We supply machine builders, who fit our equipment into their own packing, testing and machine-tending cells. They ask for a six-axis collaborative robot arm with a camera at the wrist. It must lift a loaded gripper across a small cell, work beside people without a fence, and see the part it is about to pick. The tool face must stay usable with the camera in place.

The builders' own fitters install and service the arm with hand tools. Operators want to push the arm by hand, store a point and pause it, all from the wrist, and to see its state from across the cell. Loose cable along the arm gets caught, so there should be as little as possible. If power fails, the arm must hold its load.

A separate controller supplies 48 V on a motor rail and a safety rail, a CAN bus and the camera's single-pair Ethernet. Tools plug into an eight-pin M8 connector at 24 V.

We are a machining and assembly shop. Arms are built by hand at benches, and there is no money for high-pressure casting tools.

| Item | Target or limit |
|---|---|
| Payload | 7 kg, at any reach |
| Reach, shoulder axis to tool face | at least 750 mm |
| Speed of each joint | 180°/s |
| Turn at base and at tool | at least 300° each way |
| Repeatability | ±0.05 mm |
| Mass with camera | at most 25 kg |
| Foot | within a 200 mm circle; four M8 on a 144 mm circle; two 8 mm dowels, 140 mm apart |
| Tool face | ISO 9409-1-50-4-M6 |
| Supply | 48 V, 350 W on average |
| Surroundings | IP54, 0 to 50 °C |
| Contact with people | ISO/TS 15066 |
| Volume | 1,000 a year |
| Works cost | under 5,000 dollars |

## Design

**What the shoulder has to hold**

I start with the arm stretched level, because that pose sizes everything else. I take 318 mm from shoulder to elbow and 303.5 mm from elbow to wrist. The wrist then steps 153 mm and 138 mm at right angles, which adds √(153² + 138²) = 206 mm. That puts the tool face 828 mm from the shoulder axis, or 834 mm on the 10 mm camera bracket.

The payload asks 7 × 9.81 × 0.834 = 57 N m. For the arm's own weight I budget 4.4 kg for a large joint and 2.2 kg for a small one. The elbow gives 4.4 × 0.318, the three wrist joints 2.2 × (0.62 + 0.63 + 0.74), and links, tool flange and camera about 1.3 kg m. That is 7.1 kg m, or 70 N m. The shoulder therefore holds 127 N m. The same sum gives about 65 N m at the elbow and 20 N m at the first wrist joint.

I could keep the wrist motors near the base and drive the wrist by belts. That would take up to 43 N m off the shoulder, but the belts would have to cross two joints through the middle, where the cables should go. Self-contained joints suit bench assembly better: each can be built and tested before it joins the arm.

One joint size throughout would be simplest. With large joints at the wrist, though, the shoulder load rises by 43 to 170 N m and the arm gains 6.6 kg, which breaks the 25 kg limit. Six sizes would cost too much at 1,000 arms a year. I settle on two: large for base, shoulder and elbow, small for the wrist.

**Inside a joint**

A planetary gearbox with 3 arcminutes of backlash would let the tool move 0.73 mm at full reach. I buy strain wave reducers instead, 100 to 1, with a crossed roller bearing that also carries the next link. The flexspline is held and the circular spline turns, so the true ratio is 101.

The large motor gives 2.2 N m. With about 63 % efficiency the joint has 2.2 × 101 × 0.63 = 140 N m, and I rate it at 135. The small one gives 0.42 × 101 × 0.63 = 27 N m. At 180°/s the motors turn at 30 × 101 = 3,030 rpm; they are good for 3,300 and 3,800.

Each joint has one magnetic ring on the motor shaft and an absolute 20-bit ring on the output. Two opposite heads read both, so their mean is free of run-out. One count at full reach is 2π × 834 / 2²⁰ = 0.005 mm. Torque sensors would sense contact more finely, but six of them work against the cost aim, so I estimate torque from motor current.

**Holding when the power goes**

A sprung 8 mm pin rises between the four arms of a steel star on the motor shaft. If the star were fixed to the shaft, the pin would stop the rotor dead, and the large motor's magnet ring alone carries about 7 J at full speed. So the star runs between bronze washers and slips. The large pack slips at 2.7 N m, or 273 N m at the joint without the reducer's friction: twice the load. The reducer bears 369 N m in a stop, which the slip torque and its friction together may exceed, as the end of this text shows. The small one slips at 0.5 N m, or 50 N m at the joint, against 20 N m of load and a 70 N m reducer peak.

A solenoid pushes the pin down. It gives 4 N cold. With a 100 °C coil and 5 % less supply that falls to 4 × (0.95 / 1.31)² = 2.1 N, so I keep the pin's spring at 1.1 N with the brake set.

**Castings and seams**

A shoulder housing milled from solid would start as a block of about 137 × 137 × 121 mm, which weighs 6 kg. That loses on cost. Base, housings and links are gravity die cast in A356 round sand cores, with walls of about 3.5 mm in housings and links and 4.5 mm in the base, and are machined only where they mate. Round the elbow's reducer the machined skirt is only 1.5 mm thick, but it just centres the reducer, which is screwed to the seat behind it. The forearm is 72 mm outside and 65 mm inside at its narrowest; 369 N m stresses it to 30 MPa. It runs 160 mm to the side of the upper arm, so that it can fold past.

At each seam a spigot, 100 or 76 mm across, enters a collar with 0.02 mm of play. Axial screws would have to be driven from inside the next link, where at every turning seam but the base's a motor, a bend or a closed floor is in the way. I use radial countersunk screws, twelve M4 or eight M3. In a 369 N m stop each M4 carries 369 / (12 × 0.05) = 615 N. A rubber band covers the screws, and its lip seals against the neighbouring face.

Flanges, plates and tubes are turned from 6061 bar, since at this volume they need no tooling. Motor shafts are 42CrMo4, hardened and ground where seals and bearings run. Brake stars and washers are laser cut, and the large star's bore is then ground. The caps are moulded in PC-ABS; each stands on three pillars, with a lip in the housing's turned mouth and a foam gasket under its edge. The last cap carries the pause button inside a lit ring.

**Cables through the middle**

Every joint has a hollow output tube, with a 17 mm bore in the large ones and 12 mm in the small ones. A 4 mm power pair, a 4 mm bus cable and the camera's 3 mm data pair pass through and take the turning as twist. Power and bus stop at each drive board. The data pair runs unbroken from base to tool flange, which saves connectors in a fast link.

The tool flange holds the M8 tool socket, a camera socket and the FREE and POINT buttons. The bracket repeats the ISO face, turned 22.5° so that the tool's threads lie between the bracket's own screws.

**Building and servicing**

Each joint goes together in this order: front bearing and stator, rotor, rear plate, reducer, brake, output flange, encoder plate, drive board. The arm is then built up from the base, with the leads threaded before each seam closes. Caps, base cover and camera come last. For service, three screws free a cap and expose the drive board; on the last joint the lit ring and the pause button come off first.

**Checked against the brief**

- Payload 7 kg: not shown yet. I take the load's centre 100 mm beyond the bracket's face. That adds √(153² + 248²) − √(153² + 148²) = 79 mm of lever, or 5 N m, and makes 132 of 135 N m at the shoulder, 70 of 135 at the elbow and 25 of 27 at the wrist. The large reducer is rated for 87 N m at 2,000 rpm, so full load at full reach is no pose to work in all day, and its life there has to be worked out. If the arm weighs 23.9 kg, as below, its own 70 N m grow to about 75 and the shoulder needs 137. Weight and efficiency must be measured, and the wrist lightened or the motor strengthened if they fall short.
- Reach: met, 828 mm.
- Speed: met, 180°/s on every joint, though beside people the limit on tool and elbow comes first.
- Turn: met, 360° each way at base and tool. The leads take that turn as twist, largely within a tube 141 mm long at the base and 122.5 mm at the tool, so their life is to be tested. Limits are in software, with no hard stops. In a typical working pose the flange meets the shoulder's cap at about 140° of elbow bend, so the controller must keep the links apart.
- Repeatability: to be tested.
- Mass: likely but not shown, 22.4 kg with camera; added up piece by piece it may reach an estimated 23.9 kg, so it is to be confirmed on the scales.
- Foot: met, 174 mm across, measured as a circle round the projecting socket, without the supply's plug. Bolts and dowels are as given.
- Tool face: met, on the flange and again on the bracket, where a tool must stay within 40 mm of the axis on the camera's side, to clear the camera's screws. Tool connector: met, an eight-pin M8 at 24 V, with 1 A shared with the camera.
- Supply: 48 V is met. 350 W is an average: lifting full load at full speed takes 127 × 3.14 = 399 W at the shoulder alone, before losses, so such lifts must be short. Whether a working cycle averages 350 W, with losses and holding current, has to be added up.
- IP54 and 0 to 50 °C: to be tested, above all the motors' torque at 50 °C, since the shoulder has at best 3 N m to spare.
- ISO/TS 15066: not met. Full speed is too fast, and the limit that keeps the arm below it isn't safety-rated yet. Contact at lower speed is to be tested; sensing by current is the weak point. At 180°/s the shoulder alone moves the tool at 0.834 × 3.14 = 2.6 m/s, while the standard's model, with 12 kg for arm, load and body together, allows a chest about 280 / √(25,000 × 12) = 0.5 m/s. Beside people the controller therefore holds tool and elbow to 0.5 m/s, or to less where contact measurements ask for it; cycles there take longer. Before release that limit must be safety-rated, which the model doesn't have: one processor on each drive board reads both heads, so a fault in it could give a false speed. Whether the controller can check that speed by other means, or each board needs a second processor, has still to be worked out.
- Volume: dies, moulds and repeated joints suit 1,000 a year; the bench hours are to be tested on the first batch.
- Cost: not costed. Two joint sizes, castings and current sensing serve it, but parts and bench hours must be priced before release.
- Holding without power: met at rest, with at least 2.3 × 101 = 232 N m against 132 at the shoulder; from full speed it hangs on a weaker disc spring and the star's proof, both below. The star can turn up to 90°, or 0.9° at the joint, before it catches. From the shoulder alone that is 13 mm at the tool, plus any slip.
- Loose cable: only the camera's short lead is outside.
- Seeing the part: open. The camera looks from 77 mm beside the tool's axis; its field of view past the gripper has to be worked out.
- Wrist controls: all fitted; the effort to push the arm and the ring's visibility across a cell are to be tested.
- Service: hand tools are enough, but the data pair passes through each drive board's eye, so changing a board means drawing that lead back first.

Four more things need testing. In a stop the large reducer's own friction adds to the slip torque, and may bring it past the 369 N m limit: at the pack's upper 3.0 N m, and 63 % efficiency backwards too, it is 3.0 × 101 / 0.63 = 481 N m. A weaker disc spring must first keep the slip under 2.3 N m, yet above the 1.4 that holds the load. With an H7 bore on a shaft of 27.98 mm, the large star could have 0.04 mm of play and reach an estimated 1,150 MPa in strip of 1,400. That is too close for the part that keeps the load up, so the two are ground closer, H6 in the star and g5 on the shaft, which leaves 0.007 to 0.029 mm; both parts cost more for it. The stress at the wide end of that fit is not worked out, and before release the pair must be proven in repeated full-speed stops. The hot solenoid has only about half a newton to spare when it holds the pin down. The surge guards on the bus clamp above the transceivers' steady 60 V, so their limit for short surges must be checked, or tougher ones chosen.

design.py (build123d, millimetres) builds the pieces and their assembly, and ends with product, the parts list, where each made piece names the folder of its shop programs. Its other words: bodies: what moves as one, the first standing still; joins: how the copies of a body hold; joints: a tree, each at 0 in the pose drawn; holds_by: the pair that keeps a setting, or hand, or load; stops: copies that meet at the end of a range; couples: gears, screws, belts and cables; followers: pushed along until they touch; springs: their two ends; cables: drawn only; order: each copy with the way it comes from, and how far; show: about six seconds of the product at work; stands: false if it is held, hung or bolted down; mounted: what a wall, door or bench holds; yearly: how many are made in a year; spec: the ratings, loads, sizes and flows of such a product; drives: what moves each axis; tools: tool points with their payload; unit: two parts of one bought reducer or screw. Part 1 of 3:

FILE: design.py
import functools
import math
from types import SimpleNamespace as Sizes

from build123d import *


# ---------------------------------------------------------------- axes and pose
SHOULDER_HEIGHT = 198  # mounting face to J2
UPPER_ARM_LENGTH = 318  # J2 to J3
FOREARM_LENGTH = 303.5  # J3 to J4
ELBOW_OFFSET = 160  # middle of the upper arm to middle of the forearm
FLANGE_REACH = 138  # J5 to the tool face
POSE = (0, 50, 76, 35, 39, -4)  # J1 to J6 as the controller counts them
TRAVEL = ((-360, 360), (-85, 265), (-175, 175), (-85, 265), (-360, 360), (-360, 360))
JOINT_SPEED = 180
PAYLOAD = 7
RATIO = 100

# ---------------------------------------------------------------- common sizes
PITCH = {2: 0.4, 2.5: 0.45, 3: 0.5, 4: 0.7, 6: 1, 10: 0.75, 12: 0.75, 14: 1, 16: 1.5}  # fine threads from M10 on
CLEAR = {2: 2.4, 3: 3.4, 4: 4.5, 6: 6.6, 8: 9}
HEAD = {2: 3.8, 3: 5.5, 4: 7, 6: 10}
SUNK_HEAD = {3: 6.72, 4: 8.96}
SINK = 0.3  # a countersunk head lies this far under a round face
SLIP, TIGHT = 0.04, 0.05  # taken off or added to the shaft
LEAD_IN, EDGE = 0.5, 0.3
STOCK = 1.5  # on cast faces that are machined
WALL = 3.5  # castings
DRAFT = 1

# ---------------------------------------------------------------- seams: a spigot in a collar, radial screws under a band
BAND_WIDTH, BAND_THICK, BAND_STRETCH = 12, 2, 0.01
BAND_LIP, BAND_LAND, BAND_SQUEEZE = 1.4, 0.5, 0.4
SEAM_PLAY = 0.02  # so little that the screws draw the collar shut on the spigot
SPIGOT_LENGTH = BAND_WIDTH + 1
COLLAR_LENGTH = SPIGOT_LENGTH - 0.5  # from its seat
SEAM_SCREW_AT = (SPIGOT_LENGTH + 0.5) / 2  # from the seat
SEAT_THICK = 6
DOWEL, DOWEL_LENGTH = 4, 8  # two in each seam
DOWEL_DEPTH = DOWEL_LENGTH / 2 + 0.5
DOWEL_FLOAT, DOWEL_PLAY = 0.6, (SLIP, 0.3)  # a spigot takes them in radial slots: the play along both, and across each

# ---------------------------------------------------------------- drive modules; heights count from the housing's branch axis, toward the cap
BEARING_WIDTH, BEARING_RING, TAIL_BEARING_WIDTH = 7, 1.8, 4
SEAL_WIDTH, SEAL_BITE, SEAL_WEB, SEAL_RAMP = 4, 0.15, 1.4, 1.5
CORD, CORD_RECESS = 1.5, 1.1  # the O-rings on the reducer's two faces
FRONT_WALL = CORD_RECESS + SEAL_WIDTH + SEAL_WEB + BEARING_WIDTH
SHAFT_COLLAR, MAGNET_OVERHANG, AIR_GAP, ROTOR_LAND = 4, 2, 0.6, 6
WINDING_ROOM, PLATE_SPIGOT, PLATE_LIP = 1.5, 4, 2.5
PILOT_DEPTH, SEAL_POCKET, HEAD_POCKET = 2, 5, 5  # in the output flange
BOSS = 9  # round the rear plate's screws
PIN, PIN_LENGTH, PIN_BORE, PIN_CROWN, PIN_VENT, PIN_LIFT, PIN_STROKE = 8, 9, 5.5, 1.5, 1.5, 1.2, 3  # brake pin
BUSH, BUSH_LENGTH = 10, 8
SPRING = Sizes(outer=5, wire=0.4, coils=8, fitted=BUSH_LENGTH + PIN_LIFT - PIN_CROWN, free=14)  # 2.1 N with the brake free, 1.1 N with it set, so that a hot coil still frees it
STAR_LIFT, STAR_THICK, STAR_ARMS, STAR_ROOT, STAR_TIP, STAR_FILLET = 2, 1.5, 4, 4.5, 2, 3
STAR_FLANK = 24  # the radius of the large star's flanks
WASHER, WAVE_HEIGHT, WAVES, LASER_PLAY = 1, 1.2, 4, 0.2  # the star's friction pack
WAVE_THICK, WAVE_FORCE = 0.35, 100  # the small star slips at 0.5 N m, which is 50 at the joint
# The large star slips at 2.7 N m, which is 274 at the joint. Its disc spring works on the flat of its curve: 0.2 mm of wear takes 7 % of the force.
# The shim is picked from 1.0 to 1.4, so that the spring stands at its fitted height within 0.05; the pack is then run in, and must slip at 2.3 to 3.0 N m (a thinner shim lowers that).
DISC = Sizes(outer=39.6, bore=28.2, thick=0.7, free=1.75, fitted=1, force=450)
SHIM_D, SHIM = 40, WAVE_HEIGHT + WASHER - DISC.fitted
FENCE_R, FENCE_WALL, FENCE_HEIGHT, FENCE_GAP = 29.5, 2, 6, 12  # on the small rear plate, between the star and the motor's lead
SOLENOID, SOLENOID_LENGTH, SOLENOID_NOSE, SOLENOID_FLATS, ROD, ROD_OFFSET = 16, 12, 14, 14, 2.5, 2.2
RING_TRACK, RING_HUB, RING_GAP, SET_SCREW, SENSOR_GAP = 3, 4, 1.5, 2.5, 0.5  # encoder rings
READER_SPAN, READER_DEPTH, READER_LENGTH = 12, 7, 14
LEG, LEG_WALL, LEG_TURN, LEG_PILOT, LEG_LIP = 25, 4, 12, 2, 1.5  # under the encoder plate
ENCODER_PLATE, BOARD_LIFT = 5, 3.5
PILLAR, PILLAR_STUD, SHORT_STUD, PILLAR_THREAD = 3, 8, 6, 7.5
GUARD_LIP, GUARD_LENGTH = 1.2, 6
BOARD, BOARD_HOLE = 1.6, 3.2
LEAD_SLOT, HARNESS_NOTCH, LEAD_NOTCH = 10, 18, 30  # widths of the cable ways
BRAKE_PLUG_ASIDE, BRAKE_LOOP = 14, 12  # from the solenoid's axis: its plug beside it, and the bend of its lead's loop toward the eye


def module(**sizes):
    m = Sizes(**sizes)
    m.outer_face = -m.end - SPIGOT_LENGTH  # of the output flange
    m.seat = -m.end + m.spline + m.rollers + m.brim  # the reducer's flange on the housing
    m.floor = m.seat + FRONT_WALL
    m.cam = -m.end + 2.5
    m.nose_end = -m.end - SEAL_POCKET + 0.5
    m.rotor = m.floor + SHAFT_COLLAR
    m.stator = m.rotor + MAGNET_OVERHANG
    m.rotor_top = m.stator + m.stack + MAGNET_OVERHANG
    m.sleeve_top = m.stator + m.stack + m.winding + WINDING_ROOM + PLATE_SPIGOT
    m.deck = m.sleeve_top + m.plate  # top of the rear plate
    m.rear_bearing = m.deck - PLATE_LIP - BEARING_WIDTH
    m.star = m.deck + STAR_LIFT
    m.wave = m.star + STAR_THICK + WASHER
    m.tail_clip = m.wave + WAVE_HEIGHT + WASHER
    m.motor_ring = m.tail_clip + m.clip
    m.shaft_top = m.motor_ring + RING_HUB + RING_TRACK
    m.output_ring = m.shaft_top + RING_GAP
    m.encoder_plate = m.deck + LEG
    m.tube_top = m.encoder_plate + ENCODER_PLATE  # level with the plate's top
    m.board = m.tube_top + BOARD_LIFT
    m.board_top = m.board + BOARD
    m.tail = m.tube - 1
    m.solenoid_r = m.pin_r + ROD_OFFSET  # its rod passes outside the star
    m.reader_r = m.encoder / 2 + 4  # the readers' screws
    m.pillars = [m.first + 120 * k for k in range(3)]
    m.plate_screws = [a - 30 for a in m.pillars]
    m.leg_screws = [a - LEG_TURN for a in m.pillars]
    m.legs = [a - LEG_TURN / 2 for a in m.pillars]
    m.coil_r = m.motor / 2 - m.rim - 2  # where the phase leads leave the windings
    m.readers = (m.leads - 90, m.leads + 90)
    m.seam_angles = [(k + 0.5) * 360 / m.bolts for k in range(m.bolts)]
    return m


LARGE = module(  # J1 to J3
    name="Large", end=74, spigot=100, seat_bore=82, dowel_r=45.5, dowels=(0, 150), screw=4, bolts=12, rated=135, peak=204,
    size=25, reducer=110, reducer_pcd=102, reducer_screw=30, race=92, rollers=21, brim=3, spline_d=85, spline=10, spline_pcd=77, spline_screw=25, cup=63, cam_width=9, brim_ring=88, spline_ring=67,
    motor=76, stack=28, winding=5, rim=2, gap_d=55.5, rotor_bore=40, sleeve=85,
    journal=30, bearing=42, seal=37, nose=28, tip=26, nose_seal=34, clip=1.5, clip_groove=26.6, shaft_bore=22.5, tube=21, tube_bore=17, tail_bearing=27,
    pin_r=28, star_ring=35,
    plate=6, plate_d=98, plate_screw=12, plate_screw_r=43, pillar_r=46, first=0, leg_width=19, encoder=42, board_d=101, upper_pillar=8,
    harness=22, eye=95, brake=165, leads=300, riser_r=48.5, notch_r=38, pad=(23, 12, 38))
SMALL = module(  # J4 to J6
    name="Small", end=85, spigot=76, seat_bore=60, dowel_r=34, dowels=(0, 135), screw=3, bolts=8, rated=27, peak=70,
    size=17, reducer=80, reducer_pcd=74, reducer_screw=25, race=66, rollers=16, brim=2.5, spline_d=60, spline=8, spline_pcd=54, spline_screw=20, cup=42.6, cam_width=7, brim_ring=62, spline_ring=45,
    motor=50, stack=14, winding=4, rim=1.6, gap_d=35, rotor_bore=26, sleeve=58,
    journal=25, bearing=37, seal=32, nose=22, tip=20, nose_seal=28, clip=1.2, clip_groove=21, shaft_bore=17.5, tube=16, tube_bore=12, tail_bearing=21,
    pin_r=25.5, star_ring=29,
    plate=10, plate_d=76, plate_screw=16, plate_screw_r=30, pillar_r=34, first=60, leg_width=16, encoder=36, board_d=80, upper_pillar=20,
    harness=0, eye=168, brake=105, leads=240, riser_r=38.5, notch_r=30, pad=(17.5, 8, 28))
REDUCER_SCREWS, FLAT = 12, 0.8

# ---------------------------------------------------------------- housings and caps
# d: at the seams; branch: where the side branch's paint ends; rim, slant: the plane on which the cap sits; edge, dish: the cap's round edge and sunk middle
SHOULDER = Sizes(name="Shoulder", drive=LARGE, d=119, branch=65, rim=52, slant=10.5, top=78, edge=9, dish=38, seam_screw=16)
ELBOW = Sizes(name="Elbow", drive=LARGE, d=113, branch=61, rim=50, slant=11, top=76, edge=8, dish=34, seam_screw=12)
WRIST = Sizes(name="Wrist", drive=SMALL, d=90, branch=56, rim=28, slant=23, top=63, edge=7, dish=26, seam_screw=10)
BELLY, BELLY_AT = 0.7, 4  # the barrels are fuller in the middle
CREASE = 4
LAND = 10  # the barrel's end, turned with the reducer's seat: it is held there while the motor's seats are bored
CAP_WALL, CAP_DISH, CAP_BOSS, CAP_WELL, CAP_FLOOR, CAP_SOCKET, CAP_SHOULDER = 2.5, 2, 10.6, 6.6, 2.5, 1.5, 4
RIM_WALL, CAP_LIP, CAP_LIP_DEPTH, CAP_PLAY = 2.1, 1, 2.5, 0.1  # the cap's lip stands in a turned mouth of the housing
GASKET, GASKET_GAP, GASKET_WIDTH = 1.5, 1, 1.8  # closed-cell foam, squeezed by a third
LIGHT_TOP, LENS_HEIGHT, LENS_WALL, LENS_BORE, LENS_BEAD = 81, 6, 2, 57, 0.4
BEAD_TOP, BEAD_RAMP, PRY_WIDTH, PRY_HEIGHT, KEY_SUNK = 1.1, 35, 6, 0.8, 0.5
LENS_TOP, MAT_GAP, MAT, MAT_RIM, MAT_RIM_R = 1.5, 1.5, 1, 1.9, (39.5, 41.3)  # the pause button's mat under the light ring
LIGHT_DECK = LIGHT_TOP - LENS_TOP - MAT_GAP
LIGHT_DISH, LIGHT_PILLAR = 31, 35
LIGHT_BOARD_D, LIGHT_BOARD_TOP, LIGHT_SCREW_R, LED_R, LED_WINDOW = 80, 69, 20, 36.5, 4.6
LED_ANGLES = [a + turn for a in SMALL.pillars for turn in range(20, 101, 10)]
SWITCH_HEIGHT, LIGHT_LEAD_R, LIGHT_LOOP_R, LIGHT_LEAD_ANGLE = 4.3, 14, 24, 331

# ---------------------------------------------------------------- base
FOOT_D, SKIRT_D, SKIRT_HEIGHT, CONE_TOP, FOOT_THICK, FOOT_BORE = 158, 168, 31, 100, 10, 110
BASE_SEAT = SHOULDER_HEIGHT + LARGE.outer_face
BASE_WALL, BASE_RIB = 4.5, 14
BOLT_R, BOLT_WELL, BOLT_SEAT, BOLT_ANGLES = 72, 15, 14, (45, 135, 225, 315)  # four M8 bolts
WELL_LIP, WELL_NICK = 38, 7
BASE_DOWEL, BASE_DOWEL_R, BASE_DOWEL_DEPTH, BASE_DOWEL_ANGLES = 8, 70, 8, (90, 270)
COVER_D, COVER_THICK, COVER_SUNK, COVER_SCREW_R, COVER_ANGLES = 129, 3, 3.5, 59.5, (25, 115, 205, 295)
LIP_BORE, LIP_TOP = 100, 7.5  # carries the O-ring's groove
COVER_RING, COVER_CORD, COVER_GROOVE, COVER_GROOVE_DEPTH = 105, 2, 2.75, 1.5  # O-ring over the cover
INLET, INLET_HEAD, INLET_SPOT, INLET_HEIGHT, INLET_SEAT, INLET_THREAD, INLET_LENGTH = 16, 19, 23, 15, 82.5, 12, 29

# ---------------------------------------------------------------- links
ARM_LENGTH = UPPER_ARM_LENGTH - (SHOULDER.branch - 1) - (ELBOW.branch - 1)  # over both spigots
ARM_WAIST = ((40, 55.5), (72, 49.5), (108, 46.5), (140, 48.5), (163, 53.5))  # along, radius
FOREARM_DROP = ELBOW_OFFSET + LARGE.outer_face  # its tube's axis behind the elbow's seat
FOREARM_END = FOREARM_LENGTH - (WRIST.branch - 1)
FOREARM_BEND = (  # sections of the bend: inner point (x, z), outer point (x, z), half width
    ((56.6, 16), (-56.6, 16), 56.6), ((56.6, 5), (-56.6, -2), 56.6), ((56.5, -4), (-56, -22), 56), ((56.8, -12), (-51, -45), 54), ((58, -19), (-39, -68), 51),
    ((60.5, -25), (-19, -87), 47), ((65, -31), (8, -100), 43), ((72, -34.5), (39, -107), 39.5), ((84, -36.5), (71, -109), 37))
FOREARM_TUBE = ((102, 36), (126, 36.5), (150, 37.5), (174, 39.2), (198, 41.3), (225, 43.8), (252, 46.3))  # along, radius

# ---------------------------------------------------------------- tool flange, ISO 9409-1-50-4-M6, and camera
ISO_SPIGOT, ISO_STEP, ISO_RECESS, ISO_RECESS_DEPTH, ISO_PCD, ISO_SCREW, ISO_THREAD, ISO_DOWEL = 63, 6, 31.5, 6, 50, 6, 8, 6
ISO_ANGLES, ISO_DOWEL_ANGLE = (45, 135, 225, 315), 90
FLANGE_SEAT = FLANGE_REACH + SMALL.outer_face  # from the tool face
FLANGE_FLOOR, FLANGE_ROOM = 14, 60
FLANGE_BEVEL = 1.2  # the bright edge beside the band
PORT_HEIGHT, PORT_THREAD = 28, 12  # the buttons and the two sockets
BUTTON, BUTTON_HEAD, BUTTON_SEAT, BUTTON_LENGTH, BUTTON_ANGLES, TAB_APART = 12, 14, 43.5, 23, (60, 120), 4
BUTTON_BARREL, BUTTON_FLATS = 18, 9  # a spanner turns each button from inside
SOCKET, SOCKET_HEAD, SOCKET_SPOT, SOCKET_SEAT, SOCKET_LENGTH = 10, 13, 16, 44, 17
CAMERA_SOCKET_ANGLE, TOOL_SOCKET_ANGLE = 210, 165
TOOL_BOARD_D, TOOL_PILLAR, TOOL_PILLAR_R, TOOL_PILLAR_ANGLES = 58, 6, 24, (15, 152, 270)
TOOL_BOARD_TOP = FLANGE_FLOOR + TOOL_PILLAR + BOARD
BRACKET_D, BRACKET_THICK, BRACKET_SKIRT, BRACKET_STEP, BRACKET_WELL = 82, 10, 3, 3, 6.2
BRACKET_TURN = 22.5  # the bracket repeats the flange's pattern, turned to lie between its own screws
TAB_WIDTH, TAB_THICK, TAB_TOP, CAMERA_SCREW_AT, CAMERA_SCREW_SPAN = 36, 6, 22, 16, 20
CAMERA_SIDE, CAMERA_WIDTH, CAMERA_DEPTH, CAMERA_CORNER, CAMERA_BACK, CAMERA_FRONT = 50, 62, 54, 7, -45, 32
BEZEL, LENS_RING, LENS_GLASS = 5, 44, 31
CAMERA_AXIS = CAMERA_SIDE + CAMERA_DEPTH / 2

# ---------------------------------------------------------------- keyed headers with side-entry plugs: length, depth, height
PLUGS = {"Power plug": (8.5, 5.5, 11), "Bus plug": (6, 4, 11), "Motor plug": (12, 5.5, 11), "Pair plug": (6, 4.5, 9), "Signal plug": (10, 3.5, 7)}  # the first two pass through the wire guards
PLUG_PINS = {"Power plug": (2, 3.5, 1.7), "Bus plug": (3, 1.5, 0.7), "Motor plug": (3, 3.5, 1.5), "Pair plug": (2, 2, 0.8), "Signal plug": (7, 1.25, 0)}  # poles, pitch, hole (none: surface-mounted)
WIRE_UNDER_TOP = 3
POWER, BUS, DATA, PHASE, PHASES, THIN = 4, 4, 3, 2.2, 3, 2  # diameters: 48 V pair, bus cable, the camera's shielded pair, one phase of a large motor, the three of a small one, signal leads
TIE_R, TIE_HOLE, TIE_WIDTH, PLUG_BACK, LANE = 13, 3.2, 2.5, 7.5, 2.1  # each end of the harness is tied down in front of its two plugs
PLUG_ASIDE = {"Power": 4.75, "Bus": -6.25}  # the camera's pair passes between them
EDGE_LANES = {1: LANE, 0: LANE - (POWER + DATA) / 2, -1: LANE - (POWER + BUS) / 2 - DATA}  # power pair, camera's pair and bus cable in a drive board's outer tie
DATA_LANE, DATA_TIE_R, DATA_PIN = 3.1, 16.3, 1.6  # the camera's pair: off a tube's axis, its tie on the tool board, and off its socket's axis

UP, DOWN = (Align.CENTER, Align.CENTER, Align.MIN), (Align.CENTER, Align.CENTER, Align.MAX)
FLIP = Rot(180, 0, 0)


# ================================================================ helpers
def tan(angle):
    return math.tan(math.radians(angle))


def up(z):
    return Pos(0, 0, z)


def polar(r, angle, z=0, aside=0):
    return Rot(0, 0, angle) * Pos(r, aside, z)


def around(r, angles, z=0):
    return [polar(r, a, z) for a in angles]


def spaced(count):
    return [360 * k / count for k in range(count)]


def radial(r, angles, z):
    """Places on a cylinder, with z pointing outward."""
    return [polar(r, a, z) * Rot(0, 90, 0) for a in angles]


def chamfered(corners):
    """An outline from corners (r, z) or (r, z, chamfer)."""
    outline = []
    for k, (r, z, *size) in enumerate(corners):
        for near in (corners[k - 1], corners[(k + 1) % len(corners)]) if size else (None,):
            share = size[0] / math.dist((r, z), near[:2]) if size else 0
            outline.append((r + (near[0] - r) * share, z + (near[1] - z) * share) if size else (r, z))
    return outline


def section(corners, rounds=None):
    """Half section of a round piece; rounds gives a radius to some corners, by their number."""
    with BuildSketch(Plane.XZ) as half:
        with BuildLine():
            Polyline(*chamfered(corners), close=True)
        make_face()
        for k, radius in (rounds or {}).items():
            fillet(half.vertices().sort_by_distance((*corners[k][:2], 0))[0], radius)
    return half.sketch


def ring(bore, outside, length, edge=EDGE):
    return [(bore / 2, 0, edge), (outside / 2, 0, edge), (outside / 2, length, edge), (bore / 2, length, edge)]


def turned(corners):
    with BuildPart() as piece:
        revolve(section(corners), Axis.Z)
    return piece.part


def drill(d, depth):
    Cylinder(d / 2, depth, align=DOWN, mode=Mode.SUBTRACT)


def tap_drill_depth(size, depth):
    return depth + 2 * PITCH[size]


def tap(size, depth):
    drill(size, depth)
    drill(size - PITCH[size], tap_drill_depth(size, depth))


def countersink(size, depth, sink=SINK):
    hole, mouth = CLEAR[size] / 2, SUNK_HEAD[size] / 2 + sink
    add(turned([(0, -depth), (hole, -depth), (hole, hole - mouth), (mouth + 0.5, 0.5), (0, 0.5)]), mode=Mode.SUBTRACT)


def collar_r(h):
    return h.d / 2 - BAND_THICK


def collar_section(h, bore):
    """From the seat's bore round the collar to the painted diameter; the seat is z = 0."""
    spigot = h.drive.spigot / 2
    return [(bore / 2, 0), (spigot, 0), (spigot, COLLAR_LENGTH, 0.8), (collar_r(h), COLLAR_LENGTH, EDGE), (collar_r(h), 1)]


def seam_dowels(m, seat):
    return [seat * place for place in around(m.dowel_r, m.dowels)]


def collar_holes(h, seat):
    m = h.drive
    with Locations(*[seat * place for place in radial(collar_r(h), m.seam_angles, SEAM_SCREW_AT)]):
        countersink(m.screw, collar_r(h) - m.spigot / 2 + 1)
    with Locations(*seam_dowels(m, seat)):
        drill(DOWEL, DOWEL_DEPTH)


def spigot_r(m):
    return (m.spigot - SEAM_PLAY) / 2


def seam_thread(m):
    return 2.5 * m.screw


def spigot_holes(m, seat, through):
    with Locations(*[seat * place for place in radial(m.spigot / 2, m.seam_angles, SEAM_SCREW_AT)]):
        if through:
            drill(m.screw, (m.spigot - m.seat_bore) / 2 + 1)
        else:
            tap(m.screw, seam_thread(m))
    for place, play in zip(seam_dowels(m, seat), DOWEL_PLAY):
        with BuildSketch(Plane(place)) as slot:
            SlotCenterToCenter(DOWEL_FLOAT, DOWEL + play)
        extrude(slot.sketch, DOWEL_DEPTH, mode=Mode.SUBTRACT)


# ================================================================ housings
def barrel_r(h, z):
    return h.d / 2 + BELLY - (z - BELLY_AT) * tan(DRAFT)


def rim_plane(h, lift=0):
    return Plane(Pos(0, 0, h.rim) * Rot(0, -h.slant, 0) * Pos(0, 0, lift))


def mouth_r(h):
    return round(barrel_r(h, h.rim) - RIM_WALL, 1)


def mouth_floor(h):
    return round(h.rim - h.d / 2 * tan(h.slant) - CAP_LIP_DEPTH - 1)


def branch_seat(h):
    return Location(Plane((h.branch - 1, 0, 0), x_dir=(0, 1, 0), z_dir=(1, 0, 0)))


@functools.cache
def housing_skin(name, stock=0):
    """The painted T; with stock, as it leaves the die."""
    h = HOUSINGS[name]
    low, high = -h.drive.end, h.top
    with BuildPart() as skin:
        with BuildSketch(Plane.XZ):
            with BuildLine():
                taper = Line((barrel_r(h, high), high), (barrel_r(h, BELLY_AT), BELLY_AT))
                belly = TangentArc(taper @ 1, (h.d / 2, low + LAND), tangent=taper % 1)
                end = [(h.d / 2 + 1, low + LAND - 1), (h.d / 2 + 1, low - stock)] if stock else [(h.d / 2, low + EDGE), (h.d / 2 - EDGE, low)]
                Polyline(belly @ 1, *end, (0, low - stock), (0, high), taper @ 0)
            make_face()
        revolve(axis=Axis.Z)
        with BuildSketch(Plane.YZ):
            Circle(h.d / 2 - EDGE)
        extrude(amount=h.branch - 1 + COLLAR_LENGTH + stock)
        fillet(skin.edges().filter_by(GeomType.BSPLINE), CREASE)
        split(bisect_by=rim_plane(h, stock), keep=Keep.BOTTOM)
    return skin.part


@functools.cache
def housing_room(name):
    """What the sand core leaves hollow: round the motor's sleeve, into the branch, and the bores less their stock.."""
    h = HOUSINGS[name]
    m, high, seat = h.drive, h.top + 20, h.branch - 1
    inner, low, branch = barrel_r(h, h.rim) - WALL, -m.end - 20, h.d / 2 - WALL - 1.5
    with BuildPart() as room:
        revolve(section([(0, m.floor), (inner, m.floor), (inner, high), (0, high)], {1: 2}), Axis.Z)
        with BuildSketch(Plane.XY) as side:
            Polygon((0, 0), (0, branch), (seat - SEAT_THICK, branch), (seat - SEAT_THICK, m.seat_bore / 2), (seat + STOCK, m.seat_bore / 2), (seat + STOCK, 0), align=None)
            fillet(side.vertices().sort_by_distance((seat - SEAT_THICK, branch, 0))[0], 3)
        revolve(axis=Axis.X)
        split(bisect_by=Plane.XY.offset(m.floor), keep=Keep.TOP)
        with BuildSketch(Plane.YZ.offset(seat + STOCK)):
            Circle(m.spigot / 2 - STOCK)
        extrude(amount=COLLAR_LENGTH + 20)
        with BuildSketch(Plane.XY.offset(m.floor)) as sleeve:
            Circle(m.sleeve / 2)
            with Locations(*around(m.plate_screw_r, m.plate_screws)):
                Circle(BOSS / 2)
            fillet([v for v in sleeve.vertices() if abs(Vector(v).length - m.sleeve / 2) < 0.01 and abs(v.Y) > 0.01], 3)
        extrude(amount=m.sleeve_top + STOCK - m.floor, mode=Mode.SUBTRACT)
        fillet(room.faces().sort_by(Axis.Z)[0].inner_wires()[0].edges(), 1.6)  # the sleeve's root
        bore, web, skirt = m.motor / 2 - 1 - STOCK, m.journal / 2, m.reducer / 2 - STOCK - 1
        revolve(section([(0, low), (skirt, low), (skirt, m.seat - STOCK), (web, m.seat - STOCK), (web, m.floor + STOCK), (bore, m.floor + STOCK), (bore, m.sleeve_top + 5), (0, m.sleeve_top + 5)], {2: 3, 5: 3}), Axis.Z)
    return room.part


def housing_bores(m):
    """Reducer seat, O-ring recess, seal seat, bearing seat and stator seat on one axis.."""
    skirt, seal, web, bearing, motor = m.reducer / 2, m.seal / 2, m.journal / 2 + 2.5, m.bearing / 2 + 0.005, m.motor / 2 + 0.025
    cord, recess = m.brim_ring / 2 + CORD, m.seat + CORD_RECESS
    return [(0, -m.end), (skirt + EDGE, -m.end), (skirt, -m.end + EDGE), (skirt, m.seat), (cord, m.seat), (cord, recess), (seal, recess, LEAD_IN), (seal, recess + SEAL_WIDTH), (web, recess + SEAL_WIDTH),
            (web, m.floor - BEARING_WIDTH), (bearing, m.floor - BEARING_WIDTH), (bearing, m.floor, LEAD_IN), (motor - 1, m.floor), (motor - 1, m.stator), (motor, m.stator),
            (motor, m.sleeve_top, LEAD_IN), (m.plate_screw_r + BOSS / 2 + 0.5, m.sleeve_top), (m.plate_screw_r + BOSS / 2 + 0.5, m.sleeve_top + 5), (0, m.sleeve_top + 5)]


REDUCER_THREAD, PLATE_THREAD = 8.5, 7.5
HOUSINGS = {h.name: h for h in (SHOULDER, ELBOW, WRIST)}


def housing(h):
    m, seat = h.drive, branch_seat(h)
    collar = collar_section(h, 0) + [(h.d / 2 + 1, 1), (h.d / 2 + 1, SPIGOT_LENGTH + 1), (0, SPIGOT_LENGTH + 1)]
    with BuildPart() as case:
        add(housing_skin(h.name))
        add(housing_room(h.name), mode=Mode.SUBTRACT)
        revolve(section(housing_bores(m)), Axis.Z, mode=Mode.SUBTRACT)
        with Locations(up(mouth_floor(h))):
            Cylinder(mouth_r(h), h.top, align=UP, mode=Mode.SUBTRACT)
        revolve(seat * section(collar), Axis.X, mode=Mode.SUBTRACT)
        collar_holes(h, seat)
        with Locations(*[p * FLIP for p in around(m.reducer_pcd / 2, spaced(REDUCER_SCREWS), m.seat)]):
            tap(m.screw, REDUCER_THREAD)
        with Locations(*around(m.plate_screw_r, m.plate_screws, m.sleeve_top)):
            tap(3, PLATE_THREAD)
    return case.part


def make_shoulder_housing():
    return housing(SHOULDER)


def make_elbow_housing():
    return housing(ELBOW)


def make_wrist_housing():
    return housing(WRIST)


# ================================================================ caps, gaskets and bands
def skirt_r(h, z):
    """Inside a cap's skirt, which runs on as its lip."""
    return mouth_r(h) - CAP_PLAY - CAP_LIP - (z - mouth_floor(h)) * tan(DRAFT)


def cap_body(h, inset=0):
    """The cap's outside, or the surface that lies inset under its top."""
    top, dish, low, side = h.top - inset, h.dish - 0.4 * inset, -10, skirt_r if inset else barrel_r
    corners = [(0, low), (side(h, low), low), (side(h, top), top), (h.dish + 2 + 0.4 * inset, top), (dish + 0.8 * inset, top - CAP_DISH), (0, top - CAP_DISH)]
    return section(corners, {2: h.edge - inset, 3: 1.5, 4: 1.5})


def light_cap_body(inset=0):
    step, low = LIGHT_TOP - LENS_HEIGHT, -10
    outer, neck, top = barrel_r(WRIST, step), barrel_r(WRIST, step) - LENS_WALL, LIGHT_DECK - inset
    dish = [(LIGHT_DISH + 0.2 + inset, top), (LIGHT_DISH + inset, top - CAP_DISH), (0, top - CAP_DISH)]
    if inset:
        return section([(0, low), (skirt_r(WRIST, low), low), (skirt_r(WRIST, step - inset), step - inset), (neck - 0.8 * inset, step - 0.6 * inset), (neck - 0.8 * inset - 0.1, top), *dish])
    groove, crest = neck - LENS_BEAD, step + BEAD_TOP + LENS_BEAD / tan(BEAD_RAMP)
    bead = [(groove, step), (groove, step + BEAD_TOP), (neck, crest), (neck, step + 2.2), (neck - 0.6, top)]  # the light ring snaps over it
    return section([(0, low), (barrel_r(WRIST, low), low), (outer, step), *bead, *dish])


def cap_lip(h):
    """Pilots the cap in the housing's mouth, so that a push on the cap goes into the casting.."""
    with BuildPart() as lip:
        for z, r in ((GASKET_GAP + 0.5, mouth_r(h) - CAP_PLAY), (-CAP_LIP_DEPTH, mouth_r(h) - CAP_PLAY - 0.15)):
            with BuildSketch(Plane(up(z) * Location(rim_plane(h)))):
                Ellipse(r / math.cos(math.radians(h.slant)), r)
        loft()
    return lip.part


def cap_bosses(m, pillar_top, top):
    """Three bosses that seat on the pillars, each with a well for its screw's head."""
    height = top - pillar_top - CAP_FLOOR
    with Locations(*around(m.pillar_r, m.pillars, pillar_top - CAP_SOCKET)):
        Cone(CAP_BOSS / 2, CAP_BOSS / 2 + 0.2, top - pillar_top + CAP_SOCKET - 1.5, align=UP)
        Cone(3.45, 3.3, CAP_SOCKET, align=UP, mode=Mode.SUBTRACT)
        Cylinder((CAP_SHOULDER + 0.3) / 2, CAP_SOCKET + CAP_FLOOR, align=UP, mode=Mode.SUBTRACT)
    with Locations(*around(m.pillar_r, m.pillars, pillar_top + CAP_FLOOR)):
        Cone(CAP_WELL / 2, CAP_WELL / 2 + height * tan(DRAFT), height, align=UP, mode=Mode.SUBTRACT)


def cap(h):
    m = h.drive
    with BuildPart() as shell:
        revolve(cap_body(h), Axis.Z)
        split(bisect_by=rim_plane(h, GASKET_GAP), keep=Keep.TOP)
        add(cap_lip(h))
        revolve(cap_body(h, CAP_WALL), Axis.Z, mode=Mode.SUBTRACT)
        cap_bosses(m, m.board_top + m.upper_pillar, h.top)
    return shell.part


def make_shoulder_cap():
    return cap(SHOULDER)


def make_elbow_cap():
    return cap(ELBOW)


def make_wrist_cap():
    return cap(WRIST)


STEM_HOLE, LIGHT_PILOT, LIGHT_PILOT_DEPTH = 9, 1.7, 5.6
LIGHT_SCREW_ANGLES = [a + 60 for a in SMALL.pillars]


def make_light_cap():
    under = LIGHT_DECK - CAP_DISH - CAP_WALL
    with BuildPart() as shell:
        revolve(light_cap_body(), Axis.Z)
        split(bisect_by=rim_plane(WRIST, GASKET_GAP), keep=Keep.TOP)
        add(cap_lip(WRIST))
        revolve(light_cap_body(CAP_WALL), Axis.Z, mode=Mode.SUBTRACT)
        with Locations(*around(SMALL.pillar_r, SMALL.pillars, LIGHT_DECK - CAP_DISH - 1)):  # carries each well up through the dish's wall
            Cone(CAP_BOSS / 2 + 0.1, CAP_BOSS / 2, 1 + CAP_DISH, align=UP)
        cap_bosses(SMALL, SMALL.board_top + LIGHT_PILLAR, LIGHT_DECK)
        with Locations(*around(LIGHT_SCREW_R, LIGHT_SCREW_ANGLES, LIGHT_BOARD_TOP)):  # bosses for the light board
            Cone(2.4, 2.5, under - LIGHT_BOARD_TOP + 0.5, align=UP)
            Cylinder(LIGHT_PILOT / 2, LIGHT_PILOT_DEPTH, align=UP, mode=Mode.SUBTRACT)
        with Locations(*around(LED_R, LED_ANGLES, LIGHT_DECK)):  # windows over the lamps
            Cone(LED_WINDOW / 2, LED_WINDOW / 2 + 0.1, CAP_WALL, align=DOWN, mode=Mode.SUBTRACT)
        with Locations((0, 0, under)):
            Cone(STEM_HOLE / 2, STEM_HOLE / 2 + 0.1, CAP_WALL, align=UP, mode=Mode.SUBTRACT)
    return shell.part


def pry_notch():
    """In the light ring's lower edge, on the side of the branch.."""
    with BuildPart() as blade:
        with Locations((WRIST.d / 2, 0, 0)):
            Box(10, PRY_WIDTH, PRY_HEIGHT, align=UP)
    return blade.part


def make_light_ring():
    """Snaps over the cap's bead; a blade in its notch lifts it up the bead's ramp, to reach the cap's screws."""
    outer = barrel_r(WRIST, LIGHT_TOP - LENS_HEIGHT)
    neck, under = outer - LENS_WALL, LENS_HEIGHT - LENS_TOP
    crest = neck - LENS_BEAD + 0.03
    bead = [(crest + LENS_BEAD, BEAD_TOP + LENS_BEAD / tan(BEAD_RAMP)), (crest, BEAD_TOP), (crest, 0.7), (neck + 0.1, 0)]
    with BuildPart() as lens:
        revolve(section([(outer, 0), (outer - 0.1, LENS_HEIGHT), (LENS_BORE / 2 + 0.1, LENS_HEIGHT), (LENS_BORE / 2, under), (neck, under), *bead], {1: 3}), Axis.Z)
        add(pry_notch(), mode=Mode.SUBTRACT)
    return lens.part


KEY_TOP = LIGHT_TOP - KEY_SUNK - LIGHT_DECK + CAP_DISH  # the button's face lies under the ring, where a brush doesn't work it


def make_pause_button():
    """Translucent silicone with a grey face; its mat covers the lamp windows and screw wells, and the light ring squeezes the mat's rim."""
    top, middle, (inner, outer) = KEY_TOP, CAP_DISH + MAT_GAP / 2, MAT_RIM_R
    stem, face = LIGHT_BOARD_TOP + SWITCH_HEIGHT + 0.4 - (LIGHT_DECK - CAP_DISH), LENS_BORE / 2 - 0.4
    under, over = ([(face, middle + side * MAT / 2), (inner, middle + side * MAT / 2), (inner, middle + side * MAT_RIM / 2, EDGE), (outer, middle + side * MAT_RIM / 2, EDGE)] for side in (-1, 1))
    corners = [(0, stem), (2.5, stem), (2.7, top - 2), (face - 2.6, top - 2), (face - 2.4, 0), (face, 0), *under, *over[::-1], (face, top, 0.6), (0, top)]
    with BuildPart() as key:
        revolve(section(corners), Axis.Z)
    return key.part


def gasket_axes(h):
    r = mouth_r(h) + GASKET_WIDTH + 0.1
    return r / math.cos(math.radians(h.slant)), r


def gasket_outline(h, inset=0):
    """Four arcs that follow the slanted rim.."""
    a, b = (v - inset for v in gasket_axes(h))
    at = lambda angle: (a * math.cos(math.radians(angle)), b * math.sin(math.radians(angle)))
    with BuildSketch() as outline:
        with BuildLine():
            for middle in spaced(4):
                ThreePointArc(at(middle - 45), at(middle), at(middle + 45))
        make_face()
    return outline.sketch


def gasket(h):
    with BuildPart() as seal:
        extrude(gasket_outline(h), GASKET)
        extrude(gasket_outline(h, GASKET_WIDTH), GASKET, mode=Mode.SUBTRACT)
    return seal.part


def make_shoulder_gasket():
    return gasket(SHOULDER)


def make_elbow_gasket():
    return gasket(ELBOW)


def make_wrist_gasket():
    return gasket(WRIST)


def band(h):
    """Covers the seam's screws; its greased lip presses on the next housing's end face. Drawn as moulded: stretched on, it lies flush."""
    inner, tip = round(collar_r(h) * (1 - BAND_STRETCH), 2), BAND_WIDTH + BAND_SQUEEZE
    outer = inner + BAND_THICK
    with BuildPart() as cover:
        revolve(section([(inner, 0), (outer, 0, EDGE), (outer, tip, BAND_LAND), (outer - 2 * BAND_LAND, tip), (inner, tip - BAND_LIP)]), Axis.Z)
    return cover.part


def make_shoulder_band():
    return band(SHOULDER)


def make_elbow_band():
    return band(ELBOW)


def make_wrist_band():
    return band(WRIST)


# ================================================================ base
def base_skin(stock=0):
    neck, top = SHOULDER.d / 2, BASE_SEAT + COLLAR_LENGTH + stock
    return section([(0, -stock), (SKIRT_D / 2, -stock), (SKIRT_D / 2 - 1, SKIRT_HEIGHT), (neck + 0.2, CONE_TOP), (neck - 0.25, top), (0, top)], {2: 25, 3: 15})


def base_room():
    """The sand core, with the bosses that stand in it.."""
    skirt, neck, under, low, high = SKIRT_D / 2 - 1 - BASE_WALL, SHOULDER.d / 2 - BASE_WALL, BASE_SEAT - SEAT_THICK, -20, BASE_SEAT + COLLAR_LENGTH + 20
    bore, spigot = LARGE.seat_bore / 2, LARGE.spigot / 2 - STOCK
    corners = [(0, low), (LIP_BORE / 2, low), (LIP_BORE / 2, LIP_TOP), (FOOT_BORE / 2, LIP_TOP), (FOOT_BORE / 2, FOOT_THICK + 2), (skirt, FOOT_THICK + 2), (skirt, SKIRT_HEIGHT - 1), (neck - 1.5, under), (bore, under),
               (bore, BASE_SEAT + STOCK), (spigot, BASE_SEAT + STOCK), (spigot, high), (0, high)]
    with BuildPart() as room:
        revolve(section(corners, {3: 2, 5: 4, 6: 20, 7: 3}), Axis.Z)
        with BuildSketch(Plane.XY.offset(FOOT_THICK)):
            with Locations(*around(BOLT_R + 10, BOLT_ANGLES)):
                SlotCenterToCenter(20, BOLT_WELL + 2 * WALL)
        extrude(amount=CONE_TOP - FOOT_THICK, mode=Mode.SUBTRACT)
        with BuildSketch(Plane.XY.offset(under)):  # ribs from the bolts' bosses up to the seat
            with Locations(*around(BOLT_R - 6, BOLT_ANGLES)):
                SlotCenterToCenter(24, BASE_RIB)
        extrude(amount=SKIRT_HEIGHT * 2 - under, mode=Mode.SUBTRACT)
        with Locations(Pos(SKIRT_D / 2, 0, INLET_HEIGHT) * Rot(0, 90, 0)):
            Cylinder(INLET / 2 + WALL, SKIRT_D / 2 - INLET_SEAT + INLET_THREAD + 3, align=DOWN, mode=Mode.SUBTRACT)
    return room.part


BASE_FOOT = [(0, COVER_SUNK), (COVER_D / 2 + 0.3, COVER_SUNK), (COVER_D / 2 + 0.3, 0), (FOOT_D / 2, 0), (SKIRT_D / 2 + 1, 4.5), (SKIRT_D / 2 + 1, -1), (0, -1)]
COVER_THREAD = 6


def make_base():
    seat = Pos(0, 0, BASE_SEAT)
    collar = collar_section(SHOULDER, 0) + [(SHOULDER.d, 1), (SHOULDER.d, SPIGOT_LENGTH), (0, SPIGOT_LENGTH)]
    with BuildPart() as base:
        revolve(base_skin(), Axis.Z)
        add(base_room(), mode=Mode.SUBTRACT)
        revolve(section(BASE_FOOT), Axis.Z, mode=Mode.SUBTRACT)
        with BuildSketch(Plane.XY.offset(COVER_SUNK)):
            Circle(COVER_RING / 2 + COVER_GROOVE)
            Circle(COVER_RING / 2, mode=Mode.SUBTRACT)
        extrude(amount=COVER_GROOVE_DEPTH, mode=Mode.SUBTRACT)
        revolve(seat * section(collar), Axis.Z, mode=Mode.SUBTRACT)
        collar_holes(SHOULDER, seat)
        with Locations(*around(BOLT_R, BOLT_ANGLES, BOLT_SEAT)):
            Cylinder(BOLT_WELL / 2, CONE_TOP, align=UP, mode=Mode.SUBTRACT)
            drill(CLEAR[8], BOLT_SEAT)
        with Locations(*around(BOLT_R + BOLT_WELL / 2, BOLT_ANGLES, WELL_LIP)):  # blunts each well's lower lip
            Cylinder(WELL_NICK / 2, CONE_TOP, align=UP, mode=Mode.SUBTRACT)
        with Locations(*[p * FLIP for p in around(BASE_DOWEL_R, BASE_DOWEL_ANGLES)]):
            drill(BASE_DOWEL, BASE_DOWEL_DEPTH)
        with Locations(*[p * FLIP for p in around(COVER_SCREW_R, COVER_ANGLES, COVER_SUNK)]):
            tap(3, COVER_THREAD)
        with Locations(*radial(INLET_SEAT, [0], INLET_HEIGHT)):
            Cylinder(INLET_SPOT / 2, 10, align=UP, mode=Mode.SUBTRACT)
            drill(INLET, INLET_THREAD + 7)
            drill(INLET - PITCH[INLET], INLET_SEAT - FOOT_BORE / 2 + 3)
    return base.part


def make_base_cover():
    with BuildPart() as cover:
        Cylinder(COVER_D / 2, COVER_THICK, align=UP)
        with Locations(*around(COVER_SCREW_R, COVER_ANGLES, COVER_THICK)):
            countersink(3, COVER_THICK, 0.05)
    return cover.part


# ================================================================ links
def upper_arm_skin(stock=0):
    """With stock, as it leaves the die."""
    spigot, top = spigot_r(LARGE) + stock, ARM_LENGTH - SPIGOT_LENGTH
    lower, upper = (SHOULDER.d / 2, SPIGOT_LENGTH - stock), (ELBOW.d / 2, top + stock)
    ends = [upper, (spigot, upper[1]), (spigot, ARM_LENGTH + stock, 0.8), (0, ARM_LENGTH + stock), (0, -stock), (spigot, -stock, 0.8), (spigot, lower[1]), lower]
    waist = [(SHOULDER.d / 2, SPIGOT_LENGTH + 1), *[(r, z) for z, r in ARM_WAIST], (ELBOW.d / 2, top - 1)]
    with BuildSketch(Plane.XZ) as half:
        with BuildLine():
            Spline(*waist, tangents=[(-0.05, 1), (0.05, 1)])
            Polyline(waist[-1], *chamfered(ends), waist[0])
        make_face()
    return half.sketch


def upper_arm_room():
    bore, low, high = LARGE.seat_bore / 2, SPIGOT_LENGTH + WALL + 1, ARM_LENGTH - SPIGOT_LENGTH - WALL - 1
    lower, upper = (SHOULDER.d / 2 - WALL - 2, low + 8), (ELBOW.d / 2 - WALL - 2, high - 7)
    with BuildSketch(Plane.XZ) as half:
        with BuildLine():
            Spline(lower, *[(r - WALL, z) for z, r in ARM_WAIST[:-1]], upper)
            Polyline(upper, (upper[0] - 2, high - 2), (bore, high), (bore, ARM_LENGTH + 20), (0, ARM_LENGTH + 20), (0, -20), (bore, -20), (bore, low), (lower[0] - 2, low + 2), lower)
        make_face()
    return half.sketch


ARM_SEATS = (Location(), Pos(0, 0, ARM_LENGTH) * Rot(0, 180, 0))


def make_upper_arm():
    with BuildPart() as arm:
        revolve(upper_arm_skin(), Axis.Z)
        revolve(upper_arm_room(), Axis.Z, mode=Mode.SUBTRACT)
        for seat in ARM_SEATS:
            spigot_holes(LARGE, seat, through=True)
    return arm.part


WRIST_SEAT = Location(Plane((FOREARM_END, 0, -FOREARM_DROP), x_dir=(0, 1, 0), z_dir=(-1, 0, 0)))


def forearm_loft(inset=0):
    outlines = []
    for (x0, z0), (x1, z1), half in (*FOREARM_BEND, *[((x, r - FOREARM_DROP), (x, -r - FOREARM_DROP), r) for x, r in FOREARM_TUBE]):
        inner, outer = Vector(x0, 0, z0), Vector(x1, 0, z1)
        across = (inner - outer).normalized() * ((inner - outer).length / 2 - inset)
        points = [(inner + outer) / 2 + across * math.cos(math.radians(a)) + Vector(0, half - inset, 0) * math.sin(math.radians(a)) for a in spaced(16)]
        outlines.append(Wire([Edge.make_spline(points, periodic=True, parameters=list(range(17)))]))
    return Solid.make_loft(outlines)


@functools.cache
def forearm_skin(stock=0):
    """With stock, as it leaves the die."""
    wide, top, spigot = ELBOW.d, COLLAR_LENGTH + stock, spigot_r(SMALL) + stock
    collar = [(0, top), (wide, top)] if stock else [(0, 0), *collar_section(ELBOW, 0)[1:], (wide, 1)]
    with BuildPart() as skin:
        add(forearm_loft())
        revolve(section([*collar, (wide, top + 20), (0, top + 20)]), Axis.Z, mode=Mode.SUBTRACT)
        end = [(0, -stock), (spigot, -stock, 0.8), (spigot, SPIGOT_LENGTH - stock), (wide, SPIGOT_LENGTH - stock), (wide, -20), (0, -20)]
        revolve(WRIST_SEAT * section(end), Axis((0, 0, -FOREARM_DROP), (1, 0, 0)), mode=Mode.SUBTRACT)
    return skin.part

@functools.cache
def forearm_room():
    bore, spigot, behind = LARGE.seat_bore / 2, LARGE.spigot / 2 - STOCK, SPIGOT_LENGTH + WALL + 1
    with BuildPart() as room:
        add(forearm_loft(WALL))
        split(bisect_by=Plane.XY.offset(-SEAT_THICK), keep=Keep.BOTTOM)
        split(bisect_by=Plane.YZ.offset(FOREARM_END - behind), keep=Keep.BOTTOM)
        revolve(section([(0, -SEAT_THICK - 1), (bore, -SEAT_THICK - 1), (bore, STOCK), (spigot, STOCK), (spigot, COLLAR_LENGTH + 20), (0, COLLAR_LENGTH + 20)]), Axis.Z)
        with Locations(WRIST_SEAT * Pos(0, 0, -20)):
            Cylinder(SMALL.seat_bore / 2, 20 + behind + 1, align=UP)
    return room.part


def make_forearm():
    with BuildPart() as arm:
        add(forearm_skin())
        add(forearm_room(), mode=Mode.SUBTRACT)
        collar_holes(ELBOW, Location())
        spigot_holes(SMALL, WRIST_SEAT, through=True)
    return arm.part


# ================================================================ tool flange and camera bracket
FLANGE_SECTION = [
    (0, ISO_RECESS_DEPTH), (ISO_RECESS / 2, ISO_RECESS_DEPTH), (ISO_RECESS / 2, 0, LEAD_IN), (ISO_SPIGOT / 2 - 0.01, 0, LEAD_IN), (ISO_SPIGOT / 2 - 0.01, ISO_STEP), (WRIST.d / 2, ISO_STEP, 2.5),
    (WRIST.d / 2, FLANGE_SEAT + 1, FLANGE_BEVEL), *[(r, FLANGE_SEAT + z, *size) for r, z, *size in collar_section(WRIST, 0)[:0:-1]], (FLANGE_ROOM / 2, FLANGE_SEAT, LEAD_IN), (FLANGE_ROOM / 2, FLANGE_FLOOR), (0, FLANGE_FLOOR)]
PORTS = [(BUTTON, BUTTON_HEAD + 1, BUTTON_SEAT, BUTTON_ANGLES), (SOCKET, SOCKET_SPOT, SOCKET_SEAT, (TOOL_SOCKET_ANGLE, CAMERA_SOCKET_ANGLE))]
TOOL_PILLAR_THREAD, ISO_DOWEL_DEPTH = 7, 7


def make_tool_flange():
    with BuildPart() as flange:
        revolve(section(FLANGE_SECTION), Axis.Z)
        collar_holes(WRIST, Pos(0, 0, FLANGE_SEAT))
        with Locations(*[p * FLIP for p in around(ISO_PCD / 2, ISO_ANGLES)]):
            tap(ISO_SCREW, ISO_THREAD)
        with Locations(polar(ISO_PCD / 2, ISO_DOWEL_ANGLE) * FLIP):
            drill(ISO_DOWEL, ISO_DOWEL_DEPTH)
        with Locations(*around(TOOL_PILLAR_R, TOOL_PILLAR_ANGLES, FLANGE_FLOOR)):
            tap(PILLAR, TOOL_PILLAR_THREAD)
        for thread, spot, seat, angles in PORTS:
            with Locations(*radial(seat, angles, PORT_HEIGHT)):
                Cylinder(spot / 2, 3, align=UP, mode=Mode.SUBTRACT)
                drill(thread, seat - FLANGE_ROOM / 2 + 2)
    return flange.part


CAMERA_SCREWS = [Pos(side * CAMERA_SCREW_SPAN / 2, CAMERA_SIDE - TAB_THICK, CAMERA_SCREW_AT) * Rot(90, 0, 0) for side in (-1, 1)]


def bracket_outline():
    with BuildSketch() as outline:
        Circle(BRACKET_D / 2)
        Rectangle(TAB_WIDTH, CAMERA_SIDE, align=(Align.CENTER, Align.MIN))
        fillet([v for v in outline.vertices() if 0 < v.Y < BRACKET_D / 2], 8)
    return outline.sketch


BRACKET_RIM = BRACKET_THICK - BRACKET_STEP
BRACKET_THREADS = around(ISO_PCD / 2, [a + BRACKET_TURN for a in ISO_ANGLES], BRACKET_THICK)
BRACKET_DOWELS = around(ISO_PCD / 2, (-ISO_DOWEL_ANGLE, ISO_DOWEL_ANGLE + BRACKET_TURN), BRACKET_THICK)  # the flange's and the tool's


def make_camera_bracket():
    """Its outer face is ISO 9409-1-50-4-M6 again: spigot 63 h8, bore 31.5 H7, four M6 and a dowel hole 6 H7."""
    with BuildPart() as bracket:
        extrude(Pos(0, 0, -BRACKET_SKIRT) * bracket_outline(), BRACKET_SKIRT + BRACKET_RIM)
        with Locations((0, CAMERA_SIDE, 0)):
            Box(TAB_WIDTH, TAB_THICK, TAB_TOP, align=(Align.CENTER, Align.MAX, Align.MIN))
        revolve(section([(0, 0), (ISO_SPIGOT / 2 - 0.01, 0), (ISO_SPIGOT / 2 - 0.01, BRACKET_THICK, EDGE), (0, BRACKET_THICK)]), Axis.Z)
        Cylinder(ISO_SPIGOT / 2 + 0.01, BRACKET_SKIRT, align=DOWN, mode=Mode.SUBTRACT)  # centres on the flange's spigot
        Hole(ISO_RECESS / 2)
        with Locations(*around(ISO_PCD / 2, ISO_ANGLES, BRACKET_THICK)):
            drill(HEAD[ISO_SCREW] + 0.5, BRACKET_WELL)
            drill(CLEAR[ISO_SCREW], BRACKET_THICK)
        with Locations(*BRACKET_THREADS):
            drill(ISO_SCREW, BRACKET_THICK)
        with Locations(*BRACKET_DOWELS):
            drill(ISO_DOWEL, BRACKET_THICK)
        with Locations(*CAMERA_SCREWS):
            drill(CLEAR[4], TAB_THICK)
    return bracket.part


# ================================================================ inside the joints
def output_flange_section(m):
    tube, top, cord, recess = m.tail / 2, SPIGOT_LENGTH + PILOT_DEPTH, m.spline_ring / 2 + CORD, SPIGOT_LENGTH - CORD_RECESS
    return [(tube, 0, EDGE), (spigot_r(m), 0, 0.8), (spigot_r(m), top, LEAD_IN), (m.spline_d / 2, top, LEAD_IN), (m.spline_d / 2, SPIGOT_LENGTH), (cord, SPIGOT_LENGTH), (cord, recess),
            (m.nose_seal / 2, recess, LEAD_IN), (m.nose_seal / 2, SPIGOT_LENGTH - SEAL_POCKET), (tube, SPIGOT_LENGTH - SEAL_POCKET, EDGE)]


def output_flange(m):
    with BuildPart() as flange:
        revolve(section(output_flange_section(m)), Axis.Z)
        with Locations(*[p * FLIP for p in around(m.spline_pcd / 2, spaced(m.bolts))]):
            drill(HEAD[m.screw] + 0.5, HEAD_POCKET)
            drill(CLEAR[m.screw], SPIGOT_LENGTH)
        spigot_holes(m, Location(), through=False)
    return flange.part


def cable_tube_section(m):
    """Pressed into the output flange; its tail carries the output encoder's ring and slides in a ball bearing."""
    bore, seat, top, shoulder = m.tube_bore / 2, SPIGOT_LENGTH - SEAL_POCKET, m.tube_top - m.outer_face, m.output_ring - m.outer_face
    front, tail = (m.tail + TIGHT) / 2, (m.tail - 0.01) / 2
    return [(bore, 0, EDGE), (front, 0, EDGE), (front, seat), (m.tube / 2, seat), (m.tube / 2, shoulder), (tail, shoulder), (tail, top, EDGE), (bore, top, EDGE)]


def shaft_seats(m):
    """The ground diameters from the nose on, each with the heights between which it lies. The front bearing passes clear over the seal's track."""
    step, cam, bearing, rotor, pack = -m.end - 0.6, m.cam + m.cam_width, m.floor - BEARING_WIDTH - 0.5, m.rotor_top - 0.2, m.star - WASHER
    return [(m.tip, m.nose_end, step), (m.nose + 0.01, step, cam), (m.journal - 0.06, cam, bearing), (m.journal + 0.01, bearing, m.floor),
            (m.rotor_bore - 0.03, m.rotor, rotor), (m.journal + 0.01, rotor, pack), (m.nose - (0.01 if m is LARGE else 0.02), pack, m.shaft_top)]  # g5 under the large star


def motor_shaft_section(m, stock=0):
    """With stock, as it is turned for grinding."""
    tip, cam, seal, front, rotor, rear, tail = (Sizes(r=d / 2 + stock, low=low, high=high) for d, low, high in shaft_seats(m))
    bore, inner_ring, collar, edge = m.shaft_bore / 2, m.journal / 2 + BEARING_RING, m.rotor_bore / 2 + 2, 0.2 + stock
    track = [(front.r, seal.low, edge)] if stock else [(seal.r, seal.low, edge), (seal.r, seal.high), (front.r, front.low)]
    return [(bore, tip.low, 0.2), (m.tip / 2 - LEAD_IN, tip.low), (tip.r, tip.low + SEAL_RAMP * (1 + stock / LEAD_IN)), (tip.r, tip.high), (cam.r, cam.low, edge), (cam.r, cam.high),
            *track, (front.r, front.high), (inner_ring, m.floor), (inner_ring, m.floor + 1), (collar, m.floor + 1), (collar, m.rotor),
            (rotor.r, rotor.low), (rotor.r, rotor.high), (rear.r, rear.low), (rear.r, rear.high, edge), (tail.r, tail.low), (tail.r, tail.high, edge), (bore, tail.high, 0.2)]


def shaft_grooves(m):
    """Diameter, lower wall and width: the two circlips' grooves, and on the large shaft a relief under the rotor."""
    clips = [(m.clip_groove, m.cam - m.clip - 0.1, m.clip + 0.1), (m.clip_groove, m.tail_clip - 0.1, m.clip + 0.1)]
    return clips + [(m.journal, m.rotor + ROTOR_LAND, m.rotor_top - m.rotor - 2 * ROTOR_LAND)] * (m is LARGE)


def motor_shaft(m):
    with BuildPart() as shaft:
        revolve(section(motor_shaft_section(m)), Axis.Z)
        for d, low, width in shaft_grooves(m):
            revolve(section([(d / 2, low), (m.rotor_bore, low), (m.rotor_bore, low + width), (d / 2, low + width)]), Axis.Z, mode=Mode.SUBTRACT)
        with Locations((m.nose / 2 - FLAT, 0, m.cam + m.cam_width)):  # the flat that drives the wave generator
            Box(2, m.nose, 20, align=(Align.MIN, Align.CENTER, Align.MAX), mode=Mode.SUBTRACT)
        with Locations(*around(m.nose / 2 - FLAT, spaced(2), m.star - WASHER)):  # two flats key the friction washers
            Box(2, m.nose, 20, align=(Align.MIN, Align.CENTER, Align.MIN), mode=Mode.SUBTRACT)
    return shaft.part


def rotor_ring_section(m):
    """Faced to suit the bearings: it leaves the shaft 0.02 to 0.04 of end play between the housing's web and the rear plate's lip, which take the cam's thrust."""
    bore, length, inner_ring = (m.journal - 0.02) / 2, m.rear_bearing - m.rotor_top, m.journal / 2 + BEARING_RING
    return [(bore, 0, EDGE), (m.rotor_bore / 2 + 2, 0, EDGE), (m.rotor_bore / 2 + 2, length - 1), (inner_ring, length - 1), (inner_ring, length), (bore, length, EDGE)]


def stator_ring_section(m):
    """Faced to suit the stack."""
    return ring(m.motor - 2 * m.rim + 0.6, m.motor - 0.1, m.winding + WINDING_ROOM, 0.2)


def rear_plate_section(m):
    spigot, seat, lip, rim = m.motor / 2 + 0.015, m.bearing / 2 + 0.005, m.journal / 2 + 2.5, (m.plate_d - SEAM_PLAY) / 2
    inner, top = FENCE_R - FENCE_WALL, m.plate + FENCE_HEIGHT
    fence = [(FENCE_R, m.plate), (FENCE_R, top, LEAD_IN), (inner, top, EDGE), (inner, m.plate)] * (m is SMALL)
    return [(seat, -PLATE_SPIGOT, LEAD_IN), (spigot, -PLATE_SPIGOT, EDGE), (spigot, 0), (rim, 0, EDGE), (rim, m.plate, LEAD_IN), *fence, (lip, m.plate), (lip, m.plate - PLATE_LIP), (seat, m.plate - PLATE_LIP)]


def notch(width, r, angle, corner=4):
    """A cable way from r out to the rim."""
    with BuildSketch() as way:
        with Locations(polar(r + 20, angle)):
            RectangleRounded(40, width, min(corner, width / 2 - 0.01))
    return way.sketch


def rear_plate_notches(m):
    """Each cable way, and the height to which it is cut from below. A small motor's lead runs out under the fence, and rises outside it."""
    lead = (LEAD_SLOT, m.coil_r - 1.6, m.leads)
    if m is SMALL:
        return [(lead, m.plate - PLATE_LIP), ((LEAD_SLOT, FENCE_R + 0.5, m.leads), m.plate)]
    return [(lead, m.plate), ((HARNESS_NOTCH - 2, m.sleeve / 2, m.harness), m.plate)]


def fence_gaps(m):
    """For the plate's screws and the brake pin."""
    return around(FENCE_R - FENCE_WALL / 2, [*m.plate_screws, m.brake], m.plate)
